We sell four-axis CNC router kits and supply motors to small machine builders. Each axis screw needs a NEMA 23 stepper motor with a shaft at both ends.

1. Motion: 200 full steps a turn from our two-phase driver, which chops 24 V to 3 A a phase. Holding torque 1.9 N m, and 1.4 N m at slow cutting feeds. Rapid moves reach 1,000 rpm, where torque may fall.
2. Mounting: standard NEMA 23 face, with a 38.1 mm pilot, 1.6 mm high, and four M5 cap screws (8.5 mm heads) on a 47.14 mm square, put in from the motor's side.
3. Front shaft: 8 mm h7, 21 mm long from the mounting face, with a flat 15 mm long and 7.5 mm across for our coupling.
4. Rear shaft: 1/4 inch h7, at least 10 mm free, for a handwheel. Customers must be able to fix an encoder bracket there later.
5. Shaft loads: 75 N sideways at 20 mm from the mounting face, and 15 N axially either way.
6. Room: the bracket's cheeks stand 60 mm apart, with 10 mm more on one side for wires. The body may reach 85 mm behind the mounting face. Mass 1.2 kg at most.
7. Duty: 3 A in both phases without a break, in a 40 °C room, on a bracket that sheds heat at 2.5 K/W. Windings stay under 130 °C. Protection IP40, to keep out chips and wire ends.
8. Wires: four loose coloured leads, at least 250 mm long, ready for screw terminals. A tug must not reach the windings.
9. Volume and cost: 100,000 a year, at a factory cost of 15 euros or less.
10. Making: our works machines, grinds, presses, moulds and winds. Suppliers nearby cast, forge, sinter, extrude, plate and coat, make circuit boards, and stock standard hardware.

**Design reasoning**

**Getting 1.9 N m out of a 57 mm square**

The driver has two phases and four current states a cycle, so 200 steps mean 50 rotor teeth and a quarter of a 7.2° pitch a step. A claw-pole motor would need 100 claws a phase round a 35 mm bore, each under 1.1 mm wide and half as long as the rotor. A plain toothed-iron rotor is pulled alike by either sense of current, so it would see only two of the driver's four states. I choose a hybrid, in which magnets supply the flux and the coils only steer it.

Eight poles stand 45° apart, and 45/7.2 is 6.25 pitches, so each pole is a quarter tooth on from the last. Each has six teeth. At the rotor's pitch, six teeth 0.8 mm wide span 11.8 mm and the pole offers 11.5, so I pitch them at 6.9°.

The torque sets the length. With a 35 mm bore and 46 mm of rotor iron, 1.9 N m asks for a shear of 1.9/(2π × 0.0175² × 0.046) = 21.5 kPa at the gap. With a radial gap of 0.05 mm I estimate 1.95 N m, which a test must confirm. A 38 mm bore gives 18% more torque area but takes 1.5 mm from a slot 6.5 mm deep, which is more than two of its six rows of wire.

One magnet between two 23 mm cores would be simplest. But such a core has 50 × 0.79 × 23 = 910 mm² of tooth tips, fed by 650 mm² of magnet. Two magnets with four 11.5 mm cores halve the tip area that each must feed. The cores run north, south, south, north, with the south ones half a tooth on and a 0.5 mm aluminium washer between them. The magnets are bought NdFeB rings, 31 x 11.5 x 2 mm, of a grade for hot motors.

A tubular housing is tempting. With a 2 mm wall it cuts the stack to 53 mm square, and torque falls with the square of that, to about 1.7 N m. Winning it back takes 8.6 mm more length, which puts the body at 84.6 mm, and 90.6 with a guard, against a limit of 85, and adds a costly piece. So the stack is the housing: 55 mm of painted sheets clamped between two end bells. The corners belong to the M5 heads, so four M3 x 70 screws run through the top and bottom flats. They engage 7.4 mm of thread in the rear bell, and their heads lie 0.4 mm under the mounting face.

**Keeping a 0.05 mm gap open**

If the bells located on the stack's punched outline, the error from outline to bore would come straight off the gap. Each bell therefore has a hub that enters the honed bore by 1.6 mm. Its register and bearing pocket are turned in one chucking, within 0.02 mm of position. The rotor is ground between centres.

The 8 mm shaft suits the 608 bearing, which is cheap and shielded. The bearings' middles lie 63.5 mm apart, so the 75 N load puts 75 × 89/63.5 = 105 N on the front one, small against a rating of about 3 kN. The shaft's weakest loaded section is the grinding groove under that bearing's rear edge, 7.7 mm thick. Bending gives 41 MPa there and the holding torque 21 MPa of shear, about 55 MPa combined. Even trebled for the sharp groove that is 165 MPa, under stainless 303's yield and fatigue strengths of about 240. I choose it because it is non-magnetic: a plain steel shaft could carry 98 mm² × 1.8 T = 0.18 mWb past the gap, about a quarter of a magnet's flux.

Both inner rings stop on shaft shoulders, so core thickness doesn't change the bearing span. A wave washer behind the rear bearing pushes the rotor forward with 45 N, well over the 15 N axial load. It also takes up the stack's length error.

**Heat, copper and wires**

Each pole carries 28 turns of 0.6 mm wire. A phase is 15 m long, about 0.95 Ω cold, so both dissipate 2 × 0.95 × 3² = 17 W, and 23.4 W hot. I estimate 0.67 K/W from copper to iron with varnish between the turns, and 1.7 without. On the stated bracket the copper reaches 40 + 23.4 × (2.5 + 0.67) = 114 °C. Dry, it would settle near 148 °C, so the winding is trickle-varnished. The body itself reaches 40 + 23.4 × 2.5 = 98.5 °C, and bare it would burn a hand at the handwheel.

A moulded nylon guard therefore covers its back and the two sides that the cheeks leave open, about 4 mm off the metal. If heat crosses that gap at 14 W/m²K and leaves the guard at 11, its outside reaches 40 + 58.5 × 14/25 = 73 °C. Nylon at that heat can be touched briefly, where bare metal at 98.5 °C burns at once. Before any motor is released, this and the winding's heat must be tested with the guard on. Its sides are held only at the back. With warm nylon at about 3 GPa, 3 × 3000 × 43 × 4/77³ = 3.4 N on a side's front edge bends it onto the metal, and a hand leans harder than that. The sides need ribs or a front support, which the model doesn't have yet, and the test must include a hand leaning there. Slots 4 mm wide let air through the back, which also covers most of the wires' space from behind. Two M3 x 8 screws with sunk heads hold the guard to the rear bell, and 7 mm holes leave the encoder bracket's threads open. It takes 6 mm behind the body, so the rear shaft stands 18 mm out and not 12. The shaft's end itself stays hot and uncovered. So does the bracket, which carries the heat away and near the motor is about as hot as the body; the machine builder must keep hands off it. The shaft's end needs a plastic cap or handwheel hub, which has still to be designed.

Moulded nylon formers enter the slots from both ends. Their liners are 1 mm thick, the least our moulders fill at 27 mm long, and that costs copper room. The needle winds each phase in one length, with its coils in alternate senses.

Splicing the leads to the winding means four sleeved joints by hand in every motor. A small board on the rear former does this with printed tracks. The leads lie on top of it, laced down in pairs, so a tug ends at the board. They leave through a rubber grommet that the stack traps in the rear bell. They are 22 AWG, about 330 mm long, and tinned.

**What 100,000 a year and 15 euros decide**

That volume takes 11 million stator sheets a year, so a progressive die is certain. The rotor sheets come from the stator sheets' centres, which would otherwise be scrap; the 0.1 mm between the two diameters is all that honing and grinding have to share. I take 0.5 mm sheet. At 0.35 the stack needs 157 sheets and not 110, for less iron loss in short rapid moves. Half-sheared pegs hold the sheets together without welding.

The bells are die-cast aluminium, turned only where they fit or clear something. Zinc casts as well, but would add about 150 g and pass the 1.2 kg limit. The shaft is turned from 13 mm bar, knurled under the cores and ground.

**Putting it together**

The stack gets its formers, winding and varnish, then the hone, then the board with its leads. The cores are pressed on the shaft in a nest whose blades sit in the tooth gaps and set the half-tooth offset. After grinding, the teeth are oiled, as bare steel rusts. The stator seats in the rear bell over an insulating film, the rotor goes in, and the front bell and screws close it. The magnets are still dead, so the rotor doesn't snap to the bore. Two shots through the closed motor magnetise them in opposite senses, and the back EMF shows whether that worked. The guard is packed with the motor and goes on after the M5 screws, which it covers. It hides the label too, which can then be read only with the guard off. With it off, service is four screws, but a magnetised rotor snaps to the bore as it is drawn out and can score it, so I would replace the motor.

**Check against the brief**

- Steps: met, 200. Holding torque and 1.4 N m at slow feeds: missed by estimate once the motor is hot. Where one full step hands over to the next, the estimate leaves 1.95/√2 = 1.38 N m, and hot magnets lose about 9% of their flux, which leaves about 1.77 N m holding and 1.25 at slow feeds. A stronger magnet grade must be worked out, as the room left allows only 3 mm more stack, and both torques are to be tested hot.
- 1,000 rpm: to be tested. The current alternates at 833 Hz there, and an estimated 3.5 mH would need 55 V for 3 A, while the back EMF alone peaks near 1.9/(3√2) × 105 = 47 V. With 24 V the torque falls well off, and a rapid move's need must be worked out to compare.
- Mounting face and front shaft: met as specified, with a 38.1 x 1.6 mm pilot, 5.2 mm holes on a 47.14 mm square, and a 7.99 mm shaft 21 mm long, its flat 15 mm long and 7.5 across.
- Rear shaft: met, 6.34 mm thick and 12 mm free behind the guard, against 10. The tie threads run through the bell, and 3.6 mm behind each screw takes an encoder bracket, on 6 mm spacers through the guard's holes.
- Side load: met for shaft strength and bearings; the running gap is to be tested. With every fit at its limit I estimate the rotor 0.049 mm off centre under load, in a gap that is then 0.055. This is the design's tightest point, and the fits must be gauged.
- Axial load: met at the intended washer gap of 1 mm, with 45 N against 15. At the widest gap I expect, 1.65 mm, only 16 N is left, so that end is to be tested, and the gap shimmed if the rotor shifts.
- Room: met. The body is 76 mm long, and 82 with its guard, against 85. Between the cheeks the guard is no wider than the body on one side, and on the wires' side it reaches 36.5 mm from the axis, against 40. It stands 6 mm out over the two open sides, so the leads must face a cheek. The leads bend within 6 mm of the side; beyond that they are loose, and must be laid along it.
- Mass: met, about 1.09 kg with the guard, against 1.2.
- Winding under 130 °C: 114 °C by estimate, to be tested. Off its bracket in a 40 °C room it would pass 130.
- IP40: to be tested. It rests on the bearing shields and the grommet.
- Leads: length met, about 330 mm against 250; the tug is to be tested.
- Cost: not costed, so 15 euros isn't shown; pieces and labour must be added up before release. The missing housing, shared die, 0.5 mm sheet and standard bearings serve it; the guard adds a moulding and two screws.

Holding a vertical axis without current: missed. There is no brake, and only about 0.06 N m of detent holds, so the axis may drop. Before a motor is released for such an axis, its screw must be shown to hold the weight by friction alone, or have a spring-applied brake, sized for that weight, that can be let off while the handwheel is held. The axis's weight and its screw's lead and friction have to be worked out first. The model doesn't have a brake.

design.py (build123d, millimetres) builds the pieces and their assembly, and ends with product, the parts list, where each made piece names the folder of its shop programs. Its other words: bodies: what moves as one, the first standing still; joins: how the copies of a body hold; joints: a tree, each at 0 in the pose drawn; flexible: thin and springy; cables: drawn only; order: each copy with the way it comes from, and how far; show: about six seconds of the product at work; stands: false if it is held, hung or bolted down; mounted: what a wall, door or bench holds; set: formed after fitting; part_of: the larger machine; in_place: wound, tied or threaded where it sits; yearly: how many are made in a year; spec: the ratings, loads, sizes and flows of such a product; drives: what moves each axis; tools: tool points with their payload; tolerances: datums, sizes and fits that matter, by piece. Part 1 of 2:

FILE: design.py
"""NEMA 23 hybrid stepper motor with two shaft ends: 1.8 degrees a step, 3 A a phase, 1.9 N m.

Pieces are built about the motor's axis: Z runs from the mounting face to the rear, X toward the lead exit.
"""
from functools import cache
from math import acos, atan2, ceil, cos, degrees, hypot, pi, radians, sin, tan

from build123d import *


# Frame
FRAME = 57
FLAT = 38  # width of each side between the scallops
SCALLOP_R = 4.5
LOBE_R, FRONT_LOBE_R = 1.5, 1
FRONT_LENGTH = 10
STACK = 55
REAR_LENGTH = 11
STACK_END = FRONT_LENGTH + STACK
BODY = STACK_END + REAR_LENGTH

# NEMA 23 mounting face
FLANGE = 4
EAR_R = 3
EAR_ROOT_R = 0.4  # leaves a flat seat for the 8.5 head of an M5 cap screw
MOUNT_SQUARE = 47.14
MOUNT_D = 5.2
PILOT_D, PILOT_H = 38.1, 1.6

# Tie screws: M3, pan head to JIS B 1111
TIE_X, TIE_Y = 32, 51
TIE_D, TIE_PITCH = 3, 0.5
TIE_LENGTH, TIE_THREAD = 70, 15
TIE_HEAD_D, TIE_HEAD_H = 5.5, 2
RECESS_SPAN, RECESS_W, RECESS_DEPTH = 3.4, 0.7, 1.5
TIE_CLEAR, TAP_DRILL = 3.4, 2.5
NOTCH_W, NOTCH_DEPTH = 6.8, 2.4  # the heads stay 0.4 under the mounting face

# Guard: keeps hands off the hot body. It goes on after the M5 cap screws, and is open toward the bracket's cheeks
GUARD_GAP, GUARD_T = 4, 2
GUARD_H = GUARD_GAP + GUARD_T
GUARD_FRONT = 3  # from the mounting face
GUARD_WIRES = 8  # its reach over the leads' side
GUARD_DRAFT = 0.5
GUARD_FOOT_D, GUARD_BORE_D, GUARD_SEAT = 9.2, 6.2, 2  # the screws' hot heads are sunk 2 deep
GUARD_POST_D = 4
GUARD_SCREW = 8
SPACER_HOLE_D = 7  # an encoder's bracket stands on spacers
VENT_L, VENT_W, VENT_PITCH = 16, 4, 17

# End bells
STOCK = 0.5  # left on the castings for turning
DRAFT_OUT, DRAFT_IN = 1, 3
CAST_R = 0.8
ROOM, ROOM_R = 26.3, 3  # octagonal room for the coil ends, from the axis to a side
FRONT_FLOOR, REAR_FLOOR = 3.5, 2.5
HUB_D = 35.6  # as cast, at its top
REGISTER_D, REGISTER_H = 34.99, 1.6  # 35 h6 in the stator's honed bore
REGISTER_RELIEF, REGISTER_RELIEF_D = 0.3, 39  # keeps the hub off the stator's teeth
POCKET_D = 22.01  # 22 H6, fine-bored, for a 608 bearing
FRONT_POCKET, REAR_POCKET = 8, 8.5  # depths from the rim
RELIEF_D, RELIEF_DEPTH = 17, 0.6  # clears the front inner ring
FRONT_HOLE_D = 11
REAR_HOLE_D = 10
LEAD_IN = 0.3
EXIT_W, EXIT_H, EXIT_R = 9.4, 8, 3  # notch for the grommet
EXIT_WALL, EXIT_RECESS_W, EXIT_REACH = 1.4, 13.6, 5

# Laminations
SHEET = 0.5
SHEETS = round(STACK / SHEET)  # the die counts them by the strip's measured thickness, and holds the stack to half a sheet
PEG_D, PEG_H, PEG_GRIP = 1.6, 0.25, 0.02  # half-sheared interlock
POLES = 8
POLE_ANGLE = 360 / POLES
BORE = 35  # honed to H5
YOKE = 25.6  # from the axis to the bottom of the slots
NECK = 5
SHOE = 19.05  # from the axis to the backs of the shoes
SLOT_R, SLOT_MOUTH = 1.2, 2.2
POLE_TEETH, POLE_TOOTH_ANGLE = 6, 6.9
STATOR_GAP_W, ROTOR_GAP_W = 1.3, 1.4  # between two teeth, whose tips are 0.8 wide
GAP_ROOT, GAP_DEPTH, GAP_LAND = 0.55, 0.9, 0.3  # the flanks start parallel at the tips
STATOR_PEGS, STATOR_PEG_R = 4, 26

# Rotor
AIR_GAP = 0.05
ROTOR_D = BORE - 2 * AIR_GAP
ROTOR_TEETH = 50  # 200 full steps a turn
HALF_TOOTH = 180 / ROTOR_TEETH
ROTOR_HOLE_D = 11.1
ROTOR_PEGS, ROTOR_PEG_R = 5, 11  # ten teeth apart, so the teeth line up whichever way a sheet fits
CORE = 11.5  # a rotor's four cores together come up to one sheet short, and never long
CORE_SHEETS = round(CORE / SHEET)
MAGNET_D, MAGNET_BORE, MAGNET_H = 31, 11.5, 2  # the brittle ring clears the knurl
RING_EDGE = 0.2  # on magnets and inner rings
WASHER_H = 0.5  # between the two south cores
BEARING_BORE, BEARING_D, BEARING_W = 8, 22, 7  # 608ZZ
INNER_RING_D, SHIELD_BORE, SHIELD_D, SHIELD_SINK = 12.5, 13, 19.2, 0.2
BALL_CIRCLE, BALL_D, BALL_PLAY = 15, 4, 0.02
WAVE_D, WAVE_BORE, WAVE_T, WAVES = 21.6, 16, 0.25, 3
WAVE_SQUEEZE = 0.2  # drawn this much into its seats; free, it stands 1 higher than its gap

# Places along the axis
FRONT_BEARING_AT = FRONT_LENGTH - FRONT_POCKET
SHOULDER_L = 3  # from each bearing to the nearest core
ROTOR_AT = FRONT_BEARING_AT + BEARING_W + SHOULDER_L
PAIR = 2 * CORE + MAGNET_H
PAIRS_AT = (ROTOR_AT, ROTOR_AT + PAIR + WASHER_H)
ROTOR_END = PAIRS_AT[1] + PAIR
REAR_BEARING_AT = ROTOR_END + SHOULDER_L
WAVE_AT = REAR_BEARING_AT + BEARING_W
WAVE_GAP = STACK_END + REAR_POCKET - WAVE_AT

# Shaft
FRONT_SHAFT_D, FRONT_SHAFT = 7.99, 21  # 8 h7
REAR_SHAFT_D, REAR_SHAFT = 6.34, GUARD_H + 12  # 1/4 inch h7, 12 free behind the guard
SEAT_D = 8.005  # 8 k5 for the 608 bearings
SHOULDER_D = 11  # both inner rings stop on the shaft, so no core adds to the bearings' span
STOP_D, STOP_L = 13, 2  # the first core is pressed against this flange
KNURL_GRIP = 0.08  # in the punched cores
KNURL_D = ROTOR_HOLE_D + KNURL_GRIP  # over the crests, which are ground after knurling
GROOVE_W, GROOVE_DEPTH = 1, 0.15  # run-out for the wheel at each shoulder
SEAT_RUN_OUT = 0.5
SHAFT_FLAT, SHAFT_FLAT_LENGTH = 7.5, 15
SHAFT_CHAMFER = 0.4
CENTRE_D, CENTRE_ANGLE = 2.2, 60

# Fits: under and over the sizes as drawn
REGISTER_BAND, POCKET_BAND, SEAT_BAND = [-0.006, 0.01], [-0.01, 0.003], [-0.004, 0.002]  # 35 h6, 22 H6 and 8 k5
HUB_POSITION = 0.02  # of register and pocket, which are cut in one chucking

# Coil formers
LINER, LINER_R, LINER_PLAY, LINER_DRAFT = 1, 0.4, 0.05, 0.5
LINER_LENGTH = STACK / 2 - 0.3  # both formers seat even on a short stack
LINER_INSET = LINER_PLAY + LINER
LINER_LEAN = LINER_LENGTH * tan(radians(LINER_DRAFT))
LINER_BACK = 25.45  # the liner cuts across the slot's corner, under a post
LINER_MOUTH = SLOT_MOUTH + 2 * (LINER_PLAY + LINER_LEAN)  # the lips stay behind the iron's all the way down, clear of the winding needle
PLATE, PLATE_HOLE_D = 0.8, 36.8
COLLAR, COLLAR_R = 25.7, 3
FENCE_IN, FENCE_OUT, FENCE_ANGLE = 18.5, 19.5, 32
FORMER_H = 4.7
POST_D, POST_R = 1.6, 26.3
POST_ANGLES = [k * POLE_ANGLE / 2 for k in (-3, -1, 1, 3)]
STAKE_D, STAKE_H = 2.6, 0.5

# Winding: 28 turns a pole, 15 m of wire a phase, class B (130 C). Trickled varnish bonds the turns and fills the gaps to liner and iron,
# so that the heat gets out. Neither it nor the enamel is drawn, but the pitch leaves room for them
WIRE, WIRE_PITCH, WIRE_EASE = 0.6, 0.65, 0.2
PHASE_OHMS, PHASE_AMPS = 0.95, 3  # cold, and rated
ROWS, LAYERS = 6, 5
WIRE_INSET = LINER_INSET + LINER_LEAN + WIRE / 2  # from the iron to the nearest wire's middle
FIRST_ROW = YOKE - WIRE_INSET - (ROWS - 1) * WIRE_PITCH
FIRST_LEG = NECK / 2 + WIRE_INSET
FIRST_CROWN, FIRST_BEND = PLATE + 0.4, 0.9
START_ROW = -1  # the wire's start stands clear of the layers
FIRST_SHARE = 0.25  # of the step to the next row, taken in an end turn's first bend
TAIL = 2.4  # of a coil's two ends, over the stack
PHASE_A, PHASE_B = (1, 3, 5, 7), (2, 4, 6, 0)  # poles in the order of winding
CROSSOVERS = {PHASE_A: (0, 2, 1), PHASE_B: (1, 0, 0)}  # the tiers in which they pass one another behind the fences
CROSSOVER_RISE = 0.7  # from a coil's ends to the lowest tier
CROSSOVER_R = FENCE_OUT + WIRE_PITCH / 2
HANDS = (-1, 1, -1, 1)  # the sense turns round from each coil of a phase to the next

# Link board and insulating ring
BOARD_T, BOARD_IN, BOARD_OUT, BOARD_SPAN = 0.8, 18.7, 25.5, 212
POST_NOTCH = 1.8
BOARD_TOP = FORMER_H + BOARD_T
INNER_PAD_R, OUTER_PAD_R = 20.3, 22.8  # the leads' pads lie over the slots, clear of the coils
FINISH_PAD = (23.8, -7.2)  # beside a phase's last pole
LEAD_HOLE_D, WIRE_HOLE_D = 1, 0.85
RING, RING_HOLE_D, RING_T = 25, 38.8, 0.25

# Leads, grommet and label
LEAD_D, LEAD_PITCH = 1.6, 1.65  # 22 AWG, cross-linked polyethylene for 150 C
LEAD_LEVEL = BOARD_TOP + LEAD_D / 2  # over the stack; the board lies between the leads and the coils
LEAD_PLACES = {"red": 0.5, "green": -0.5, "yellow": 1.5, "blue": -1.5}  # in pitches from the row's middle
LEAD_BEND, LEAD_RISE = 5.2, 1
FAN_R = 5.7  # inside, the leads part in two pairs and curve to their pads
STRANDS_D, STRIPPED = 0.8, 4
CLIPPED = 0.5  # the wires' ends beyond the board
GROMMET_W, GROMMET_H, GROMMET_T, GROMMET_R = 12.4, 10.5, 1.5, 0.6
GROMMET_DISH_D, GROMMET_DISH = 8, 1
GROMMET_SLOT = 1.3  # a fifth narrower than the leads
GROMMET_GROOVE, GROMMET_LIP = 1.6, 1
GROMMET_BACK = FRAME / 2 - GROMMET_GROOVE - GROMMET_LIP
LACING_W, LACING_T, LACING_BITE = 1, 0.3, 0.1  # two turns of tape, drawn tight into each pair of leads
LACING_SPAN = LEAD_PITCH + LEAD_D - LACING_BITE
LACING_ANGLE, LACING_HOLE_D, KNOT_D = 37, 1.3, 1.1
LABEL_W, LABEL_L, LABEL_T, LABEL_R = 26, 13.5, 0.1, 2
LABEL_AT = 66

ON_PLANE = (Align.CENTER, Align.CENTER, Align.MIN)
UNDER_PLANE = (Align.CENTER, Align.CENTER, Align.MAX)


def turned(x, y, angle):
    """The point x, y turned about the axis."""
    c, s = cos(radians(angle)), sin(radians(angle))
    return x * c - y * s, x * s + y * c


def rounded_polygon(corners):
    """A face from corners (x, y, radius)."""
    with BuildSketch() as shape:
        Polygon(*[c[:2] for c in corners], align=None)
        for x, y, radius in corners:
            if radius:
                fillet(shape.vertices().sort_by_distance((x, y, 0))[0], radius)
    return shape.sketch


def drafted(profile, plane, length, angle):
    """The profile extruded from plane, its sides leaning in by the draft angle."""
    with BuildPart() as body:
        with BuildSketch(plane):
            add(profile)
        extrude(amount=length)
        draft(body.faces().filter_by(plane, reverse=True), plane, angle)
    return body.part


def frame_corners(lobe_r=LOBE_R):
    """The square with scalloped corners that the stack and both bells share."""
    quarter = [(FRAME / 2, FLAT / 2, lobe_r), (FLAT / 2, FLAT / 2, SCALLOP_R), (FLAT / 2, FRAME / 2, lobe_r)]
    return [(*turned(x, y, a), r) for a in range(0, 360, 90) for x, y, r in quarter]


def octagon_corners(side, radius):
    return [(*turned(side, side * tan(pi / POLES), k * POLE_ANGLE), radius) for k in range(POLES)]


def slot_corners(inset=0.0, back=None):
    """A winding slot that lies along X, drawn in by inset; back cuts across its outer corner."""
    half = radians(POLE_ANGLE / 2)
    neck, yoke, shoe, radius = NECK / 2 + inset, YOKE - inset, SHOE + inset, LINER_R if inset else SLOT_R
    side = [(shoe, (neck - shoe * sin(half)) / cos(half), radius), (*turned(yoke, neck, -POLE_ANGLE / 2), radius)]
    if back:
        side.append((back, (back * cos(half) - yoke) / sin(half), radius))
    middle = [] if back else [(yoke / cos(half), 0, radius)]
    return side + middle + [(x, -y, r) for x, y, r in reversed(side)]


def gap_corners(tip, width, way):
    """The gap between two teeth whose tips lie at x = tip; it goes into the metal along way."""
    side = [(-GAP_DEPTH / 2, width / 2), (GAP_LAND, width / 2), (GAP_DEPTH, GAP_ROOT / 2)]
    return [(tip + way * x, -way * y, 0) for x, y in side + [(x, -y) for x, y in reversed(side)]]


STATOR_GAP_ANGLES = [p * POLE_ANGLE + (k - (POLE_TEETH - 2) / 2) * POLE_TOOTH_ANGLE for p in range(POLES) for k in range(POLE_TEETH - 1)]
TIE_PLACES = [(sx * TIE_X / 2, sy * TIE_Y / 2) for sx, sy in ((1, 1), (-1, 1), (-1, -1), (1, -1))]
STACK_HOLES = TIE_PLACES + [(y, x) for x, y in TIE_PLACES]
GUARD_PLACES = [(TIE_Y / 2, y) for y in (TIE_X / 2, -TIE_X / 2)]  # over two spare holes, on the leads' side
STATOR_PEG_PLACES = [turned(STATOR_PEG_R, 0, k * 360 / STATOR_PEGS) for k in range(STATOR_PEGS)]
ROTOR_PEG_PLACES = [turned(ROTOR_PEG_R, 0, k * 360 / ROTOR_PEGS) for k in range(ROTOR_PEGS)]


# ---------------------------------------------------------------- end bells

RIM_PLANE = Plane.XY.offset(-STOCK)  # a bell's rim as cast; the rear bell's parting
FACE_PLANE = Plane((0, 0, FRONT_LENGTH + STOCK), x_dir=(1, 0, 0), z_dir=(0, 0, -1))  # the front bell's parting


def bell_inside(depth):
    """What the die's core takes out of a bell: the stator's face is z = 0, and the bell lies above it."""
    top = -REGISTER_H - STOCK
    with BuildPart() as room:
        add(drafted(rounded_polygon(octagon_corners(ROOM, ROOM_R)), RIM_PLANE, depth + STOCK, DRAFT_IN))
        with Locations((0, 0, top)):
            Cone(HUB_D / 2, HUB_D / 2 + (depth - top) * tan(radians(DRAFT_IN)), depth - top, align=ON_PLANE, mode=Mode.SUBTRACT)
        fillet(room.edges().group_by(Axis.Z)[-1], CAST_R)
    return room.part


def bell_hub():
    """The top of the cast hub, which stands proud of the rim."""
    with BuildPart() as hub:
        with Locations((0, 0, -REGISTER_H - STOCK)):
            Cone(HUB_D / 2, HUB_D / 2 + REGISTER_H * tan(radians(DRAFT_IN)), REGISTER_H, align=ON_PLANE)
    return hub.part


def cored_pocket(depth):
    """The bearing pocket as cast. The sprue stands on its floor, and is drilled out with the shaft hole."""
    top, floor, mouth = -REGISTER_H - STOCK, depth - STOCK, POCKET_D / 2 - LEAD_IN
    with BuildPart() as pocket:
        with Locations((0, 0, top)):
            Cone(mouth, mouth - (floor - top) * tan(radians(DRAFT_IN)), floor - top, align=ON_PLANE)
        fillet(pocket.edges().sort_by(Axis.Z)[-1], CAST_R)
    return pocket.part


def turned_inside(floor, hole_d, relief):
    """What the lathe takes from a bell's inner side in one chucking: rim, register, pocket and shaft hole."""
    top, far = -REGISTER_H, 2 * floor
    clear, register, pocket, hole = REGISTER_RELIEF_D / 2, REGISTER_D / 2, POCKET_D / 2, hole_d / 2
    step = [(RELIEF_D / 2, floor), (RELIEF_D / 2, floor + RELIEF_DEPTH), (hole, floor + RELIEF_DEPTH)] if relief else [(hole, floor)]
    with BuildPart() as cut:
        with BuildSketch(Plane.XZ):
            Polygon((0, 2 * top), (FRAME, 2 * top), (FRAME, 0), (clear, 0), (clear, REGISTER_RELIEF), (register, REGISTER_RELIEF),
                    (register, top + LEAD_IN), (register - LEAD_IN, top), (pocket + LEAD_IN, top), (pocket, top + LEAD_IN), (pocket, floor),
                    *step, (hole, far), (0, far), align=None)
        revolve(axis=Axis.Z)
    return cut.part


def front_bell_outside():
    with BuildSketch() as flange:
        RectangleRounded(FRAME, FRAME, EAR_R)
    ears, length = FRONT_LENGTH - FLANGE, FRONT_LENGTH + 2 * STOCK
    with BuildPart() as outside:
        add(drafted(rounded_polygon(frame_corners(FRONT_LOBE_R)), FACE_PLANE, length, DRAFT_OUT))
        with Locations((0, 0, ears)):
            Box(2 * FRAME, 2 * FRAME, FLANGE + STOCK, align=ON_PLANE)
        fillet(outside.faces().filter_by(Plane.XY).sort_by(Axis.Z)[1].inner_wires()[0].edges(), EAR_ROOT_R)
        add(drafted(flange.sketch, FACE_PLANE, length, DRAFT_OUT), mode=Mode.INTERSECT)
    return outside.part


def screw_notches():
    """Seats for the tie screws' heads, open to the side."""
    with BuildSketch() as notches:
        with GridLocations(TIE_X, TIE_Y + NOTCH_W, 2, 2):
            SlotCenterToCenter(NOTCH_W, NOTCH_W, rotation=90)
    return [drafted(notch, FACE_PLANE, NOTCH_DEPTH + STOCK, DRAFT_IN) for notch in notches.faces()]


@cache
def front_bell_casting():
    with BuildPart() as casting:
        add(front_bell_outside())
        with BuildSketch(Plane.XY.offset(FRONT_LENGTH + STOCK)):
            Circle(PILOT_D / 2 + STOCK)
        extrude(amount=PILOT_H, taper=DRAFT_IN)
        add(screw_notches(), mode=Mode.SUBTRACT)
        add(bell_inside(FRONT_LENGTH - FRONT_FLOOR), mode=Mode.SUBTRACT)
        add(bell_hub())
        add(cored_pocket(FRONT_POCKET), mode=Mode.SUBTRACT)
    return casting.part


def make_front_bell():
    face, tip, pilot = FRONT_LENGTH, FRONT_LENGTH + PILOT_H, PILOT_D / 2
    with BuildPart() as bell:
        add(front_bell_casting())
        add(turned_inside(FRONT_POCKET, FRONT_HOLE_D, relief=True), mode=Mode.SUBTRACT)
        with BuildSketch(Plane.XZ):
            Polygon((0, tip), (pilot - LEAD_IN, tip), (pilot, tip - LEAD_IN), (pilot, face), (FRAME, face), (FRAME, tip + PILOT_H), (0, tip + PILOT_H), align=None)
        revolve(axis=Axis.Z, mode=Mode.SUBTRACT)
        with Locations((0, 0, face)), GridLocations(MOUNT_SQUARE, MOUNT_SQUARE, 2, 2):
            CounterSinkHole(MOUNT_D / 2, MOUNT_D / 2 + LEAD_IN, counter_sink_angle=90)
        with Locations(*TIE_PLACES):
            Hole(TIE_CLEAR / 2)
    return bell.part


def rear_bell_outside():
    with BuildPart() as outside:
        add(drafted(rounded_polygon(frame_corners()), RIM_PLANE, REAR_LENGTH + STOCK, DRAFT_OUT))
        fillet(outside.edges().group_by(Axis.Z)[-1], CAST_R)
    return outside.part


def exit_profile(foot):
    """The grommet's notch, seen from the side."""
    lean = (EXIT_H - foot) * tan(radians(DRAFT_IN))
    return rounded_polygon([(-EXIT_W / 2 - lean, foot, 0), (EXIT_W / 2 + lean, foot, 0), (EXIT_W / 2, EXIT_H, EXIT_R), (-EXIT_W / 2, EXIT_H, EXIT_R)])


@cache
def rear_bell_casting():
    depth = REAR_LENGTH - REAR_FLOOR
    with BuildPart() as casting:
        add(rear_bell_outside())
        add(bell_inside(depth), mode=Mode.SUBTRACT)
        add(bell_hub())
        add(cored_pocket(REAR_POCKET), mode=Mode.SUBTRACT)
        with BuildSketch(RIM_PLANE):  # the wall is thinned for the grommet's groove
            with Locations((FRAME / 2 - EXIT_WALL, 0)):
                RectangleRounded(EXIT_REACH, EXIT_RECESS_W, CAST_R, align=(Align.MAX, Align.CENTER))
        extrude(amount=depth + STOCK, taper=DRAFT_IN, mode=Mode.SUBTRACT)
        with BuildSketch(Plane.YZ.offset(FRAME / 2)):
            add(exit_profile(-STOCK))
        extrude(amount=-EXIT_REACH, mode=Mode.SUBTRACT)
    return casting.part


def make_rear_bell():
    with BuildPart() as bell:
        add(rear_bell_casting())
        add(turned_inside(REAR_POCKET, REAR_HOLE_D, relief=False), mode=Mode.SUBTRACT)
        with Locations(*TIE_PLACES, *GUARD_PLACES):  # tapped through: the thread behind the tie screws takes an encoder's bracket
            Hole(TIE_D / 2)
            Cone(TIE_D / 2 + LEAD_IN, TIE_D / 2, LEAD_IN, align=ON_PLANE, mode=Mode.SUBTRACT)
    return bell.part


# ---------------------------------------------------------------- laminations

@cache
def stator_profile():
    slot, gap = rounded_polygon(slot_corners()), rounded_polygon(gap_corners(BORE / 2, STATOR_GAP_W, 1))
    with BuildSketch() as profile:
        add(rounded_polygon(frame_corners()))
        Circle(BORE / 2, mode=Mode.SUBTRACT)
        with PolarLocations(0, POLES, POLE_ANGLE / 2):
            add(slot, mode=Mode.SUBTRACT)
            Rectangle(SHOE + SLOT_R, SLOT_MOUTH, align=(Align.MIN, Align.CENTER), mode=Mode.SUBTRACT)
        with Locations(*[Rot(0, 0, a) for a in STATOR_GAP_ANGLES]):
            add(gap, mode=Mode.SUBTRACT)
        with Locations(*STACK_HOLES):
            Circle(TIE_CLEAR / 2, mode=Mode.SUBTRACT)
    return profile.sketch


@cache
def rotor_profile():
    gap = rounded_polygon(gap_corners(ROTOR_D / 2, ROTOR_GAP_W, -1))
    with BuildSketch() as profile:
        Circle(ROTOR_D / 2)
        with PolarLocations(0, ROTOR_TEETH):
            add(gap, mode=Mode.SUBTRACT)
        Circle(ROTOR_HOLE_D / 2, mode=Mode.SUBTRACT)
    return profile.sketch


def lamination(profile, pegs, end):
    """One sheet. Its pegs are pressed into the pits of the next; a stack's end sheet is pierced instead."""
    with BuildPart() as sheet:
        extrude(profile, amount=SHEET)
        with Locations(*pegs):
            Cylinder(PEG_D / 2, SHEET if end else PEG_H, align=ON_PLANE, mode=Mode.SUBTRACT)
        if not end:
            with Locations(*[(x, y, SHEET) for x, y in pegs]):
                Cylinder((PEG_D + PEG_GRIP) / 2, PEG_H, align=ON_PLANE)
    return sheet.part


def make_stator_lamination():
    return lamination(stator_profile(), STATOR_PEG_PLACES, end=False)


def make_stator_end_lamination():
    """The front sheet, with the bore's lead-in."""
    with BuildPart() as sheet:
        add(lamination(stator_profile(), STATOR_PEG_PLACES, end=True))
        with Locations((0, 0, SHEET)):
            Cone(BORE / 2 - LEAD_IN / 2, BORE / 2 + LEAD_IN, 1.5 * LEAD_IN, align=UNDER_PLANE, mode=Mode.SUBTRACT)
    return sheet.part


def make_rotor_lamination():
    return lamination(rotor_profile(), ROTOR_PEG_PLACES, end=False)


def make_rotor_end_lamination():
    return lamination(rotor_profile(), ROTOR_PEG_PLACES, end=True)


def make_rotor_leading_lamination():
    """The rearmost end sheet, chamfered to lead the rotor into the bore."""
    with BuildPart() as sheet:
        add(make_rotor_end_lamination())
        Cone(ROTOR_D / 2 - LEAD_IN + SHEET, ROTOR_D / 2 - LEAD_IN, SHEET, align=ON_PLANE, mode=Mode.INTERSECT)
    return sheet.part


# ---------------------------------------------------------------- rotor

def make_shaft():
    """z = 0 lies in the mounting face."""
    front, rear, c = -FRONT_SHAFT, BODY + REAR_SHAFT, SHAFT_CHAMFER
    first, last = FRONT_BEARING_AT - SEAT_RUN_OUT, WAVE_AT + SEAT_RUN_OUT
    front_shoulder, stop = ROTOR_AT - SHOULDER_L, ROTOR_AT - STOP_L
    seat, shoulder, knurl = SEAT_D / 2, SHOULDER_D / 2, KNURL_D / 2
    centre = CENTRE_D / 2 / tan(radians(CENTRE_ANGLE / 2))
    with BuildPart() as shaft:
        with BuildSketch(Plane.XZ):
            Polygon((0, front + centre), (CENTRE_D / 2, front), (FRONT_SHAFT_D / 2 - c, front), (FRONT_SHAFT_D / 2, front + c), (FRONT_SHAFT_D / 2, first),
                    (seat, first), (seat, front_shoulder), (shoulder, front_shoulder), (shoulder, stop), (STOP_D / 2, stop), (STOP_D / 2, ROTOR_AT),
                    (knurl, ROTOR_AT), (knurl, ROTOR_END), (shoulder, ROTOR_END + LEAD_IN), (shoulder, REAR_BEARING_AT - LEAD_IN),
                    (shoulder - LEAD_IN, REAR_BEARING_AT), (seat, REAR_BEARING_AT), (seat, last - LEAD_IN), (seat - LEAD_IN, last),
                    (REAR_SHAFT_D / 2, last), (REAR_SHAFT_D / 2, rear - c), (REAR_SHAFT_D / 2 - c, rear), (CENTRE_D / 2, rear), (0, rear - centre), align=None)
            with Locations((seat, front_shoulder - GROOVE_W / 2), (knurl, ROTOR_AT + GROOVE_W / 2), (seat, REAR_BEARING_AT + GROOVE_W / 2)):
                Rectangle(2 * GROOVE_DEPTH, GROOVE_W, mode=Mode.SUBTRACT)
        revolve(axis=Axis.Z)
        with Locations((0, SHAFT_FLAT - BEARING_BORE / 2, front)):
            Box(BEARING_BORE, BEARING_BORE, SHAFT_FLAT_LENGTH, align=(Align.CENTER, Align.MIN, Align.MIN), mode=Mode.SUBTRACT)
    return shaft.part


def plain_ring(outside, bore, height, edge=0):
    with BuildPart() as ring:
        with BuildSketch():
            Circle(outside / 2)
            Circle(bore / 2, mode=Mode.SUBTRACT)
        extrude(amount=height)
        if edge:
            chamfer(ring.edges().filter_by(GeomType.CIRCLE), edge)
    return ring.part


def make_ring_magnet():
    return plain_ring(MAGNET_D, MAGNET_BORE, MAGNET_H, edge=RING_EDGE)


def make_core_washer():
    return plain_ring(MAGNET_D, MAGNET_BORE, WASHER_H)


def make_bearing_inner_ring():
    with BuildPart() as ring:
        add(plain_ring(INNER_RING_D, BEARING_BORE, BEARING_W, edge=RING_EDGE))
        with Locations((0, 0, BEARING_W / 2)):
            Torus(BALL_CIRCLE / 2, BALL_D / 2 + BALL_PLAY, mode=Mode.SUBTRACT)
    return ring.part


def make_bearing_outer_ring():
    """With the balls and both shields."""
    with BuildPart() as ring:
        Cylinder(BEARING_D / 2, BEARING_W, align=ON_PLANE)
        chamfer(ring.edges().filter_by(GeomType.CIRCLE), LEAD_IN)
        Hole(SHIELD_BORE / 2)
        with Locations((0, 0, 0), (0, 0, BEARING_W)):
            Cylinder(SHIELD_D / 2, 2 * SHIELD_SINK, mode=Mode.SUBTRACT)
        with Locations((0, 0, BEARING_W / 2)):
            Torus(BALL_CIRCLE / 2, BALL_D / 2)
    return ring.part


def make_wave_washer():
    swing, points = (WAVE_GAP + WAVE_SQUEEZE - WAVE_T) / 2, 12 * WAVES
    with BuildPart() as washer:
        rims = []
        for d in (WAVE_BORE, WAVE_D):
            with BuildLine(mode=Mode.PRIVATE):
                rims.append(Spline([(*turned(d / 2, 0, k * 360 / points), swing * (1 - cos(2 * pi * WAVES * k / points))) for k in range(points)], periodic=True).edge())
        add(Solid.extrude(Face.make_surface_from_curves(*rims), (0, 0, WAVE_T)))
    return washer.part


# ---------------------------------------------------------------- winding

DOWN = Plane((0, 0, 0), x_dir=(1, 0, 0), z_dir=(0, 0, -1))


@cache
def slot_core():
    """The room for the wire in one liner, with the mouth that the winding needle passes."""
    with BuildSketch() as mouth:
        with Locations((SHOE, 0)):
            Rectangle(2 * SLOT_MOUTH, LINER_MOUTH)
    with BuildPart() as core:
        add(drafted(rounded_polygon(slot_corners(LINER_INSET, LINER_BACK)), DOWN, LINER_LENGTH, LINER_DRAFT))
        add(drafted(mouth.sketch, DOWN, LINER_LENGTH, LINER_DRAFT))
        extrude(core.faces().sort_by(Axis.Z)[-1], amount=PLATE)
    return core.part


@cache
def former():
    """An end plate with a collar and eight fences above it, and eight slot liners below."""
    on_plate = Plane.XY.offset(PLATE)
    with BuildSketch() as liner:
        add(rounded_polygon(slot_corners(LINER_INSET, LINER_BACK)))
        offset(amount=LINER)
    with BuildSketch() as fence:
        with BuildLine(mode=Mode.PRIVATE):
            arc = CenterArc((0, 0), (FENCE_IN + FENCE_OUT) / 2, -FENCE_ANGLE / 2, FENCE_ANGLE)
        SlotArc(arc, FENCE_OUT - FENCE_IN)
    with BuildPart() as body:
        add(drafted(rounded_polygon(octagon_corners(COLLAR, COLLAR_R)), Plane.XY, FORMER_H, LINER_DRAFT))
        add(drafted(rounded_polygon(octagon_corners(YOKE - LINER_INSET, SLOT_R)), on_plate, FORMER_H, -LINER_DRAFT), mode=Mode.SUBTRACT)
        Hole(PLATE_HOLE_D / 2)
        with PolarLocations(0, POLES):
            add(drafted(fence.sketch, on_plate, FORMER_H - PLATE, LINER_DRAFT))
        with PolarLocations(0, POLES, POLE_ANGLE / 2):
            add(drafted(liner.sketch, DOWN, LINER_LENGTH, LINER_DRAFT))
            add(slot_core(), mode=Mode.SUBTRACT)
    return body.part


def make_front_former():
    return former()


@cache
def rear_former_moulding():
    """Before staking: the board's four posts are long enough to give their heads."""
    with BuildPart() as moulding:
        add(former())
        with Locations(*[(*turned(POST_R, 0, a), PLATE) for a in POST_ANGLES]):
            Cylinder(POST_D / 2, BOARD_TOP - PLATE + STAKE_H * (STAKE_D / POST_D) ** 2, align=ON_PLANE)
    return moulding.part


def make_rear_former():
    with BuildPart() as staked:
        add(rear_former_moulding())
        split(bisect_by=Plane.XY.offset(BOARD_TOP), keep=Keep.BOTTOM)
        with Locations(*[(*turned(POST_R, 0, a), BOARD_TOP) for a in POST_ANGLES]):
            Cylinder(STAKE_D / 2, STAKE_H, align=ON_PLANE)
    return staked.part


def coil_corners(hand):
    """The wire's way round a pole that lies along X, as (point, bend radius); z = 0 is the stack's rear face.

    Each layer steps one row a turn, outward and inward by turns. hand is 1 or -1, the sense of winding.
    """
    legs = [(0, START_ROW, -1)] + [(0, row, side) for row in range(ROWS) for side in (1, -1)]
    for layer in range(1, LAYERS):
        _, row, side = legs[-1]
        legs.append((layer, row, -side))
        legs += [(layer, row + (-1) ** layer * k, s) for k in range(1, ROWS) for s in (side, -side)]

    def corner(leg, z):
        layer, row, side = leg
        return Vector(FIRST_ROW + row * WIRE_PITCH, hand * side * (FIRST_LEG + layer * WIRE_PITCH), z), FIRST_BEND + layer * WIRE_PITCH

    corners = [corner(legs[0], TAIL)]
    for k, (leg, following) in enumerate(zip(legs, legs[1:])):
        crown = FIRST_CROWN + following[0] * WIRE_PITCH
        z = -STACK - crown if k % 2 else crown
        corners += [corner(leg, z), corner(following, z)]
    return corners + [corner(legs[-1], TAIL)]


def coil_bends(hand):
    """Each bend as (start, end, direction in, direction out, radius). The step to the next row is shared by the two bends of an end turn."""
    corners, bends = coil_corners(hand), []
    for (before, _), (here, radius), (after, _) in zip(corners, corners[1:], corners[2:]):
        arrive, leave = (Vector(0, v.Y, v.Z).normalized() for v in (here - before, after - here))
        start = here - arrive * radius + Vector((before.X - here.X) * (1 - FIRST_SHARE), 0, 0)
        end = here + leave * radius + Vector((after.X - here.X) * FIRST_SHARE, 0, 0)
        bends.append((start, end, arrive, leave, radius))
    return bends


def rising_bend(start, end, arrive, leave, radius):
    """A quarter turn of a helix, eased into the straights on both sides."""
    step, ease = Vector(end.X - start.X, 0, 0), WIRE_EASE / radius
    angles = [ease + (pi / 2 - 2 * ease) * k / 4 for k in range(5)]
    points = [start + (arrive * sin(a) + leave * (1 - cos(a))) * radius + step * (2 * a / pi) for a in angles]
    ways = [((arrive * cos(a) + leave * sin(a)) * radius + step * (2 / pi)).normalized() for a in angles]
    return Edge.make_spline([start - arrive * WIRE_EASE, *points, end + leave * WIRE_EASE], [arrive, *ways, leave], scale=False)


def coil(hand):
    first, *_, last = (point for point, _ in coil_corners(hand))
    with BuildPart() as winding:
        with BuildLine() as path:
            here = first
            for start, end, arrive, leave, radius in coil_bends(hand):
                if start.X == end.X:
                    Line(here, start)
                    here = TangentArc(start, end, tangent=arrive) @ 1
                else:
                    bend = rising_bend(start, end, arrive, leave, radius)
                    Line(here, bend @ 0)
                    add(bend)
                    here = bend @ 1
            Line(here, last)
        with BuildSketch(Plane(first, z_dir=(0, 0, -1))):
            Circle(WIRE / 2)
        sweep(path=path.wire())
    return winding.part


def make_right_coil():
    return coil(1)


def make_left_coil():
    return coil(-1)


def coil_ends(pole, hand):
    """Where a coil's start and finish stand up from the rear former."""
    corners = coil_corners(hand)
    return [turned(p.X, p.Y, pole * POLE_ANGLE) for p, _ in (corners[0], corners[-1])]


def phase_ends(poles):
    return coil_ends(poles[0], HANDS[0])[0], coil_ends(poles[-1], HANDS[-1])[1]


def phase_pads(poles):
    return phase_ends(poles)[0], turned(*FINISH_PAD, poles[-1] * POLE_ANGLE)


def lead_pad(place):
    return turned(INNER_PAD_R if abs(place) < 1 else OUTER_PAD_R, 0, POLE_ANGLE / 2 if place > 0 else -POLE_ANGLE / 2)


def fan(side, radius, angle):
    """A point of an arc that leaves the grommet inward and turns to one side, 1 or -1."""
    return GROMMET_BACK - radius * sin(radians(angle)), side * (LEAD_PITCH + FAN_R - radius * cos(radians(angle)))


def lacing_holes():
    reach = LACING_SPAN / 2 + ((LACING_HOLE_D / 2) ** 2 - (LACING_W / 2) ** 2) ** 0.5
    return [fan(side, FAN_R + way * reach, LACING_ANGLE) for side in (1, -1) for way in (1, -1)]


def make_link_board():
    with BuildPart() as board:
        with BuildSketch():
            add(rounded_polygon(octagon_corners(BOARD_OUT, COLLAR_R)))
            Circle(BOARD_IN, mode=Mode.SUBTRACT)
            Polygon((0, 0), turned(FRAME, 0, BOARD_SPAN / 2), (-FRAME, 0), turned(FRAME, 0, -BOARD_SPAN / 2), align=None, mode=Mode.SUBTRACT)
            with Locations(*[Rot(0, 0, a) * Pos(POST_R + POST_D, 0) for a in POST_ANGLES]):
                SlotCenterToCenter(2 * POST_D, POST_NOTCH, mode=Mode.SUBTRACT)
        extrude(amount=BOARD_T)
        with Locations(*[lead_pad(place) for place in LEAD_PLACES.values()]):
            Hole(LEAD_HOLE_D / 2)
        with Locations(*phase_pads(PHASE_A), *phase_pads(PHASE_B)):
            Hole(WIRE_HOLE_D / 2)
        with Locations(*lacing_holes()):
            Hole(LACING_HOLE_D / 2)
    return board.part


def make_insulating_ring():
    with BuildPart() as ring:
        with BuildSketch():
            add(rounded_polygon(octagon_corners(RING, ROOM_R)))
            Circle(RING_HOLE_D / 2, mode=Mode.SUBTRACT)
        extrude(amount=RING_T)
    return ring.part


# ---------------------------------------------------------------- fittings

def lead_passage():
    """A dished mouth and a slot that grips the four leads side by side."""
    with BuildPart() as passage:
        with BuildSketch(Plane.YZ.offset(GROMMET_T)):
            with Locations((0, LEAD_LEVEL)):
                SlotCenterToCenter(3 * LEAD_PITCH, GROMMET_SLOT)
        extrude(amount=-(GROMMET_T + GROMMET_GROOVE + GROMMET_LIP))
        with BuildSketch(Plane.YZ.offset(GROMMET_T)):
            with Locations((0, GROMMET_H - GROMMET_W / 2)):
                Circle(GROMMET_DISH_D / 2)
        extrude(amount=-GROMMET_DISH)
    return passage.part


def make_grommet():
    """x = 0 is the bell's outer face, z = 0 the stack's rear face."""
    with BuildPart() as grommet:
        with BuildSketch(Plane.YZ):
            Rectangle(GROMMET_W, GROMMET_H - GROMMET_W / 2, align=(Align.CENTER, Align.MIN))
            with Locations((0, GROMMET_H - GROMMET_W / 2)):
                Circle(GROMMET_W / 2)
            split(bisect_by=Plane.XZ, keep=Keep.BOTTOM)
        extrude(amount=GROMMET_T)
        fillet(grommet.edges().group_by(Axis.X)[-1].sort_by(Axis.Z)[1:], GROMMET_R)
        with BuildSketch(Plane.YZ):
            add(exit_profile(0))
        extrude(amount=-GROMMET_GROOVE)
        with BuildSketch(Plane.YZ.offset(-GROMMET_GROOVE)):
            add(rounded_polygon([(-GROMMET_W / 2, 0, 0), (GROMMET_W / 2, 0, 0), (GROMMET_W / 2, EXIT_H, EXIT_R), (-GROMMET_W / 2, EXIT_H, EXIT_R)]))
        extrude(amount=-GROMMET_LIP)
        add(lead_passage(), mode=Mode.SUBTRACT)
    return grommet.part


def make_lacing():
    """A knotted loop round two leads that lie along X, and through the board, whose underside is z = 0."""
    half, top, round_lead = LACING_SPAN / 2, BOARD_T + LEAD_D - LACING_BITE, LEAD_D / 2 - LACING_BITE
    inside = rounded_polygon([(-half, 0, LACING_BITE), (half, 0, LACING_BITE), (half, top, round_lead), (-half, top, round_lead)])
    with BuildPart() as lacing:
        with BuildSketch(Plane.YZ):
            add(inside)
            offset(amount=LACING_T)
            add(inside, mode=Mode.SUBTRACT)
        extrude(amount=LACING_W / 2, both=True)
        with Locations((0, 0, top + LACING_T)):
            Sphere(KNOT_D / 2)
    return lacing.part


def pan_head_screw(length):
    with BuildPart() as screw:
        Cylinder(TIE_HEAD_D / 2, TIE_HEAD_H, align=ON_PLANE)
        fillet(screw.edges().sort_by(Axis.Z)[-1], TIE_HEAD_H / 2)
        Cylinder(TIE_D / 2, length, align=UNDER_PLANE)
        chamfer(screw.edges().sort_by(Axis.Z)[0], LEAD_IN)
        with BuildPart(mode=Mode.SUBTRACT):
            with Locations((0, 0, TIE_HEAD_H)):
                Box(RECESS_SPAN, RECESS_W, RECESS_DEPTH, align=UNDER_PLANE)
                Box(RECESS_W, RECESS_SPAN, RECESS_DEPTH, align=UNDER_PLANE)
                Cone(RECESS_W, RECESS_SPAN / 2, RECESS_DEPTH, align=UNDER_PLANE, mode=Mode.INTERSECT)
    return screw.part


def make_tie_screw():
    return pan_head_screw(TIE_LENGTH)


def make_guard_screw():
    return pan_head_screw(GUARD_SCREW)


def make_guard():
    """z = 0 is the rear bell's outer face."""
    front, length = Plane.XY.offset(GUARD_FRONT - BODY), BODY - GUARD_FRONT + GUARD_H
    with BuildSketch() as outline:
        with Locations((GUARD_WIRES / 2, 0)):
            RectangleRounded(FRAME + GUARD_WIRES, FRAME + 2 * GUARD_H, EAR_R)
    with BuildSketch() as room:
        Rectangle(3 * FRAME, FRAME + 2 * GUARD_GAP)
    with BuildPart() as guard:
        add(drafted(outline.sketch, front, length, GUARD_DRAFT))
        fillet(guard.edges().group_by(Axis.Z)[-1], CAST_R)
        add(drafted(room.sketch, front, length - GUARD_T, GUARD_DRAFT), mode=Mode.SUBTRACT)
        with Locations(*GUARD_PLACES):
            Cylinder(GUARD_FOOT_D / 2, GUARD_GAP, align=ON_PLANE)
        with Locations(*[(-x, y) for x, y in GUARD_PLACES]):
            Cylinder(GUARD_POST_D / 2, GUARD_GAP, align=ON_PLANE)
        with Locations(*[(x, y, GUARD_H) for x, y in GUARD_PLACES]):
            CounterBoreHole(TIE_CLEAR / 2, GUARD_BORE_D / 2, GUARD_H - GUARD_SEAT)
        with BuildSketch():
            Circle(REAR_HOLE_D / 2)
            with Locations(*TIE_PLACES):
                Circle(SPACER_HOLE_D / 2)
            with GridLocations(VENT_PITCH, VENT_PITCH, 1, 4):
                SlotCenterToCenter(VENT_L, VENT_W)
        extrude(amount=GUARD_H, mode=Mode.SUBTRACT)
    return guard.part


def make_label():
    with BuildPart() as label:
        with BuildSketch():
            RectangleRounded(LABEL_L, LABEL_W, LABEL_R)
        extrude(amount=LABEL_T)
    return label.part


# ---------------------------------------------------------------- places

AXIS_H = FRAME / 2 + GUARD_H
MOTOR = Location(Plane((0, 0, AXIS_H), x_dir=(0, -1, 0), z_dir=(1, 0, 0)))  # lying on its guard, leads toward -y
TO_FRONT = Rot(180, 0, 0)


def at(z, x=0, y=0):
    return MOTOR * Pos(x, y, z)


def world(x, y, z):
    return list((MOTOR * Pos(x, y, z)).position)

# North, south, south, north: the south cores stand half a tooth on.
CORES = [(PAIRS_AT[0], 0), (PAIRS_AT[0] + CORE + MAGNET_H, HALF_TOOTH), (PAIRS_AT[1], HALF_TOOTH), (PAIRS_AT[1] + CORE + MAGNET_H, 0)]
LEFT_POLES, RIGHT_POLES = ([p for phase in (PHASE_A, PHASE_B) for p, h in zip(phase, HANDS) if h == hand] for hand in (-1, 1))

if __name__ == "__main__":
    stator_sheet, rotor_sheet, rotor_end_sheet = make_stator_lamination(), make_rotor_lamination(), make_rotor_end_lamination()
    right_coil, left_coil, screw, guard_screw = make_right_coil(), make_left_coil(), make_tie_screw(), make_guard_screw()
    magnet, lacing, inner_ring, outer_ring = make_ring_magnet(), make_lacing(), make_bearing_inner_ring(), make_bearing_outer_ring()
    assembly = Compound(children=[
        at(FRONT_LENGTH) * TO_FRONT * make_front_bell(),  # Front bell-1
        at(STACK_END) * make_rear_bell(),  # Rear bell-1
        *[at(STACK_END - k * SHEET) * TO_FRONT * stator_sheet for k in range(SHEETS - 1)],  # Stator lamination
        at(FRONT_LENGTH + SHEET) * TO_FRONT * make_stator_end_lamination(),  # Stator end lamination-1
        at(FRONT_LENGTH) * TO_FRONT * make_front_former(),  # Front former-1
        at(STACK_END) * make_rear_former(),  # Rear former-1
        *[at(STACK_END) * Rot(0, 0, p * POLE_ANGLE) * right_coil for p in RIGHT_POLES],  # Right coil
        *[at(STACK_END) * Rot(0, 0, p * POLE_ANGLE) * left_coil for p in LEFT_POLES],  # Left coil
        at(STACK_END + FORMER_H) * make_link_board(),  # Link board-1
        *[at(STACK_END + FORMER_H, *fan(side, FAN_R, LACING_ANGLE)) * Rot(0, 0, -side * LACING_ANGLE) * lacing for side in (1, -1)],  # Lacing
        at(BODY - REAR_FLOOR - RING_T) * make_insulating_ring(),  # Insulating ring-1
        at(STACK_END, FRAME / 2) * make_grommet(),  # Grommet-1
        at(0) * make_shaft(),  # Shaft-1
        *[at(z + k * SHEET) * Rot(0, 0, a) * rotor_sheet for z, a in CORES for k in range(CORE_SHEETS - 1)],  # Rotor lamination
        *[at(z + CORE - SHEET) * Rot(0, 0, a) * rotor_end_sheet for z, a in CORES[:-1]],  # Rotor end lamination
        at(ROTOR_END - SHEET) * make_rotor_leading_lamination(),  # Rotor leading lamination-1
        *[at(z + CORE) * magnet for z in PAIRS_AT],  # Ring magnet
        at(ROTOR_AT + PAIR) * make_core_washer(),  # Core washer-1
        *[at(z) * inner_ring for z in (FRONT_BEARING_AT, REAR_BEARING_AT)],  # Bearing inner ring
        *[at(z) * outer_ring for z in (FRONT_BEARING_AT, REAR_BEARING_AT)],  # Bearing outer ring
        at(WAVE_AT - WAVE_SQUEEZE / 2) * make_wave_washer(),  # Wave washer-1
        *[at(NOTCH_DEPTH, x, y) * TO_FRONT * screw for x, y in TIE_PLACES],  # Tie screw
        Pos(LABEL_AT, 0, AXIS_H + FRAME / 2) * make_label(),  # Label-1
        at(BODY) * make_guard(),  # Guard-1
        *[at(BODY + GUARD_SEAT, x, y) * guard_screw for x, y in GUARD_PLACES],  # Guard screw
    ])

# ---------------------------------------------------------------- product


def copies(piece, count):
    return [f"{piece}-{k + 1}" for k in range(count)]


def stacked(sheets, way):
    """Each sheet is pressed onto the pegs of the one before."""
    return [{"put": sheets[:1]}] + [{"put": [sheet], "from": way, "travel": 2} for sheet in sheets[1:]]


FORWARD, REARWARD, OUTWARD, INWARD = [-1, 0, 0], [1, 0, 0], [0, -1, 0], [0, 1, 0]
STATOR_SHEETS = copies("Stator lamination", SHEETS - 1) + ["Stator end lamination-1"]
ROTOR_SHEETS = copies("Rotor lamination", len(CORES) * (CORE_SHEETS - 1))
ROTOR_ENDS = copies("Rotor end lamination", len(CORES) - 1) + ["Rotor leading lamination-1"]
CORE_STACKS = [ROTOR_SHEETS[k * (CORE_SHEETS - 1):(k + 1) * (CORE_SHEETS - 1)] + [end] for k, end in enumerate(ROTOR_ENDS)]
KNURLED_SHEETS = sum(CORE_STACKS, [])[ceil(GROOVE_W / SHEET):]
LABEL_SHEETS = STATOR_SHEETS[:int((STACK_END - LABEL_AT + LABEL_L / 2) / SHEET)]
COILS = copies("Right coil", 4) + copies("Left coil", 4)
LACINGS = copies("Lacing", 2)
STEEL = "electrical steel M400-50A"
SHAFT_LOAD_AT = [-20, 0, AXIS_H]
LEAD_COLOURS = {"red": "#d0242c plastic", "green": "#14946c plastic", "yellow": "#ecd82c plastic", "blue": "#2450b4 plastic"}
LEAD_WAYS = {
    "blue": [(58, -32, 33), (43, -31, 27), (29, -34, 23), (15, -37, 19), (-1, -36, 13), (-13, -35, 11), (-17, -26, 3), (-19, -17, 3), (-23, -13, 9),
        (-33, -16, 18), (-45, -10, 21), (-50, -3, 22), (-48, 4, 19), (-41, 5, 12), (-31, 0, 9), (-20, -6, 5), (-12, -16, 12), (-18, -22, 13),
        (-31, -13, 4), (-34, -3, 3), (-34, 4, 10), (-33, 0, 17), (-33, -9, 15), (-38, -16, 6), (-45, -20, 4), (-54, -16, 3), (-61, -9, 3)],
    "green": [(59, -32, 30), (44, -32, 25), (29, -35, 21), (17, -40, 17), (2, -39, 11), (-10, -35, 7), (-14, -27, 4), (-17, -16, 3), (-23, -10, 7),
        (-33, -10, 17), (-42, -9, 17), (-48, -1, 15), (-47, 6, 11), (-41, 8, 5), (-31, 3, 6), (-17, -2, 7), (-11, -14, 14), (-18, -19, 15),
        (-29, -13, 6), (-33, -3, 5), (-32, 5, 12), (-34, 4, 18), (-37, -3, 20), (-41, -8, 12), (-47, -10, 3), (-54, -5, 2), (-59, 3, 8),
        (-66, 12, 11)],
    "red": [(59, -33, 28), (47, -35, 26), (31, -37, 20), (15, -38, 13), (1, -36, 7), (-6, -31, 3), (-11, -21, 2), (-16, -14, 5), (-23, -9, 12),
        (-31, -10, 20), (-38, -10, 21), (-43, -5, 20), (-42, 1, 15), (-38, 2, 6), (-30, 0, 1), (-17, -6, 8), (-17, -13, 15), (-25, -14, 17),
        (-36, -5, 3), (-38, 4, 4), (-36, 5, 12), (-35, -2, 16), (-36, -10, 13), (-41, -16, 7), (-51, -16, 6), (-59, -9, 7), (-67, 0, 10)],
    "yellow": [(60, -33, 26), (45, -33, 23), (28, -33, 18), (15, -38, 17), (2, -40, 14), (-9, -39, 11), (-14, -30, 7), (-16, -18, 6), (-21, -12, 12),
        (-32, -12, 19), (-44, -10, 18), (-50, -3, 18), (-50, 5, 13), (-45, 8, 5), (-36, 4, 2), (-20, -1, 2), (-12, -13, 7), (-19, -17, 12),
        (-28, -12, 8), (-32, 0, 4), (-37, 10, 5), (-40, 9, 13), (-37, -2, 15), (-37, -10, 10), (-42, -15, 4), (-50, -12, 2), (-55, -4, 6)],
}


def cable(diameter, finish, points, given):
    """A cable through points; given holds its direction at some of them, and the others lie between their neighbours."""
    points = [Vector(p) for p in points]
    steps = [(b - a).normalized() for a, b in zip(points, points[1:])]
    ways = [a + b for a, b in zip(steps[:1] + steps, steps + steps[-1:])]
    for k, way in given.items():
        ways[k] = Vector(way)
    return {"d": diameter, "finish": finish, "through": [["stator", list(p), list(w.normalized())] for p, w in zip(points, ways)]}


def lead(colour):
    """From its pad, over the board and under its lacing, through the grommet to its tinned end."""
    place, level = LEAD_PLACES[colour], STACK_END + LEAD_LEVEL
    way = [(x, y, z + GUARD_H * max(x, 0) / STACK_END) for x, y, z in LEAD_WAYS[colour]]  # the guard raises the motor, and the leads slope down to the floor
    side, across, pad = (1 if place > 0 else -1), place * LEAD_PITCH, lead_pad(place)
    radius, x, y = LEAD_PITCH + FAN_R - abs(across), GROMMET_BACK - pad[0], LEAD_PITCH + FAN_R - abs(pad[1])
    sweep_angle = degrees(atan2(x, y) - acos(radius / hypot(x, y)))
    curve = [Vector(world(*fan(side, radius, angle), level)) for angle in (sweep_angle, LACING_ANGLE, 0)]
    over_pad = Vector(world(*pad, level))
    to_pad = (over_pad - curve[0]).normalized()
    bared = over_pad - to_pad * (LEAD_D / 2)
    hole = [world(*pad, STACK_END + z) for z in (BOARD_TOP, FORMER_H - CLIPPED)]
    bend = [world(FRAME / 2 + LEAD_BEND * sin(a), across - LEAD_RISE * (1 - cos(a)), level - LEAD_BEND * (1 - cos(a))) for a in (0, pi / 4, pi / 2)]
    end = Vector(way[-1])
    tip = end + (end - Vector(way[-2])).normalized() * STRIPPED
    return [cable(STRANDS_D, "tin", [bared, *hole], {0: to_pad, 1: FORWARD}),
            cable(LEAD_D, LEAD_COLOURS[colour], [bared, *curve, *bend, *way], {1: -to_pad, 3: OUTWARD, 4: OUTWARD, 6: FORWARD}),
            cable(STRANDS_D, "tin", [end, tip], {})]


def crossover(pole, finish, start, tier):
    """The winding wire from a coil's outer layer inward over the slot, and behind the fences to the next coil's inner layer."""
    rise = CROSSOVER_RISE + tier * WIRE_PITCH
    inward = [Vector(finish) - Vector(turned(step, 0, pole * POLE_ANGLE)) for step in (rise, ROWS * WIRE_PITCH)]
    arrival = Vector(start) - Vector(turned(0, rise, (pole + 2) * POLE_ANGLE))
    first, last = (degrees(atan2(p.Y, p.X)) for p in (inward[1], arrival))
    span, ease = (last - first) % 360, degrees(3 * WIRE / CROSSOVER_R)
    lane = [Vector(turned(CROSSOVER_R, 0, first + ease + (span - 2 * ease) * k / 8)) for k in range(9)]
    over = [Vector(world(p.X, p.Y, STACK_END + TAIL + rise)) for p in (*inward, *lane, arrival)]
    points = [world(*finish, STACK_END + TAIL), *over, world(*start, STACK_END + TAIL)]
    return cable(WIRE, "copper", points, {0: REARWARD, 1: over[1] - over[0], 3: over[3] - over[2], -3: over[-2] - over[-3], -2: over[-1] - over[-2], -1: FORWARD})


def phase_wires(poles):
    """Three crossovers, and the two ends that rise through the board to their pads."""
    ends = [coil_ends(pole, hand) for pole, hand in zip(poles, HANDS)]
    risers = [[world(*end, STACK_END + TAIL), *(world(*pad, STACK_END + z) for z in (FORMER_H, BOARD_TOP + CLIPPED))]
              for end, pad in zip(phase_ends(poles), phase_pads(poles))]
    return ([crossover(pole, a[1], b[0], tier) for pole, a, b, tier in zip(poles, ends, ends[1:], CROSSOVERS[poles])]
            + [cable(WIRE, "copper", riser, {0: REARWARD, 1: REARWARD}) for riser in risers])


def bell_fits():
    """A bell seats on its rim, and the register that centres it runs true to its bearing pocket."""
    rim, pocket = [0, (ROOM + FRAME / 2) / 2, 0], [0, POCKET_D / 2, BEARING_W / 2]
    register = {"at": [0, REGISTER_D / 2, -REGISTER_H / 2], "size": REGISTER_BAND, "position": HUB_POSITION}
    return {"datums": [rim, pocket], "features": [{"at": pocket, "size": POCKET_BAND, "position": HUB_POSITION}, register]}


def tooth_fit(diameter, angle, size):
    """The size over a sheet's tooth tips, one of which lies at angle. It is gauged on the finished stack."""
    return {"features": [{"at": [*turned(diameter / 2, 0, angle), (SHEET - LEAD_IN) / 2], "size": size}]}


SHAFT_SEATS = [[SEAT_D / 2, 0, z + BEARING_W / 2] for z in (FRONT_BEARING_AT, REAR_BEARING_AT)]

product = {
    "name": "NEMA 23 hybrid stepper motor, dual shaft",
    "yearly": 100000,
    "pieces": {
        "Front bell": {"folder": "front_bell", "material": "aluminium A380", "finish": "aluminium"},
        "Rear bell": {"folder": "rear_bell", "material": "aluminium A380", "finish": "aluminium"},
        # Only the outside of the finished stack is painted, and the sheets' faces keep the strip's insulating film
        "Stator lamination": {"folder": "stator_lamination", "material": STEEL, "finish": "black paint"},
        "Stator end lamination": {"folder": "stator_end_lamination", "material": STEEL, "finish": "black paint"},
        "Rotor lamination": {"folder": "rotor_lamination", "material": STEEL, "finish": "steel"},
        "Rotor end lamination": {"folder": "rotor_end_lamination", "material": STEEL, "finish": "steel"},
        "Rotor leading lamination": {"folder": "rotor_leading_lamination", "material": STEEL, "finish": "steel"},
        "Front former": {"folder": "front_former", "material": "PA6-GF30", "finish": "white plastic"},
        "Rear former": {"folder": "rear_former", "material": "PA6-GF30", "finish": "white plastic", "set": True},
        "Right coil": {"folder": "right_coil", "material": "copper", "finish": "copper", "flexible": True},
        "Left coil": {"folder": "left_coil", "material": "copper", "finish": "copper", "flexible": True},
        "Link board": {"folder": "link_board", "material": "FR4", "finish": "green plastic"},
        "Insulating ring": {"folder": "insulating_ring", "material": "PET", "finish": "white plastic"},
        "Grommet": {"folder": "grommet", "material": "rubber EPDM", "finish": "black rubber"},
        "Shaft": {"folder": "shaft", "material": "stainless steel 303", "finish": "stainless steel"},
        "Core washer": {"folder": "core_washer", "material": "aluminium 5052-H32", "finish": "aluminium"},
        "Label": {"folder": "label", "material": "PET", "finish": "white plastic", "flexible": True},
        "Guard": {"folder": "guard", "material": "PA6-GF30", "finish": "white plastic"},
        "Ring magnet": {"bought": "NdFeB ring magnet N35SH 31 x 11.5 x 2, axial, nickel plated", "finish": "nickel", "material": "NdFeB", "grams": 9.8},
        "Lacing": {"bought": "braided polyester lacing cord, flat 1 x 0.15, 150 C", "finish": "#e6dcb4 plastic", "material": "polyester cord", "grams": 0.01, "flexible": True},
        "Bearing inner ring": {"bought": "BEARING 608"},
        "Bearing outer ring": {"bought": "BEARING 608"},
        "Wave washer": {"bought": "wave spring washer 16 x 21.6 x 0.25 for bearing 608, free height 2, 45 N at height 1", "finish": "blackened steel",
                        "material": "spring steel", "grams": 0.3, "flexible": True},
        "Tie screw": {"bought": "cross-recessed pan head screw M3 x 70 with locking patch, head to JIS B 1111", "finish": "zinc steel", "material": "steel", "grams": 4.2,
                      "threads": [{"male": True, "d": TIE_D, "pitch": TIE_PITCH, "from": [0, 0, TIE_THREAD - TIE_LENGTH], "to": [0, 0, -TIE_LENGTH]}]},
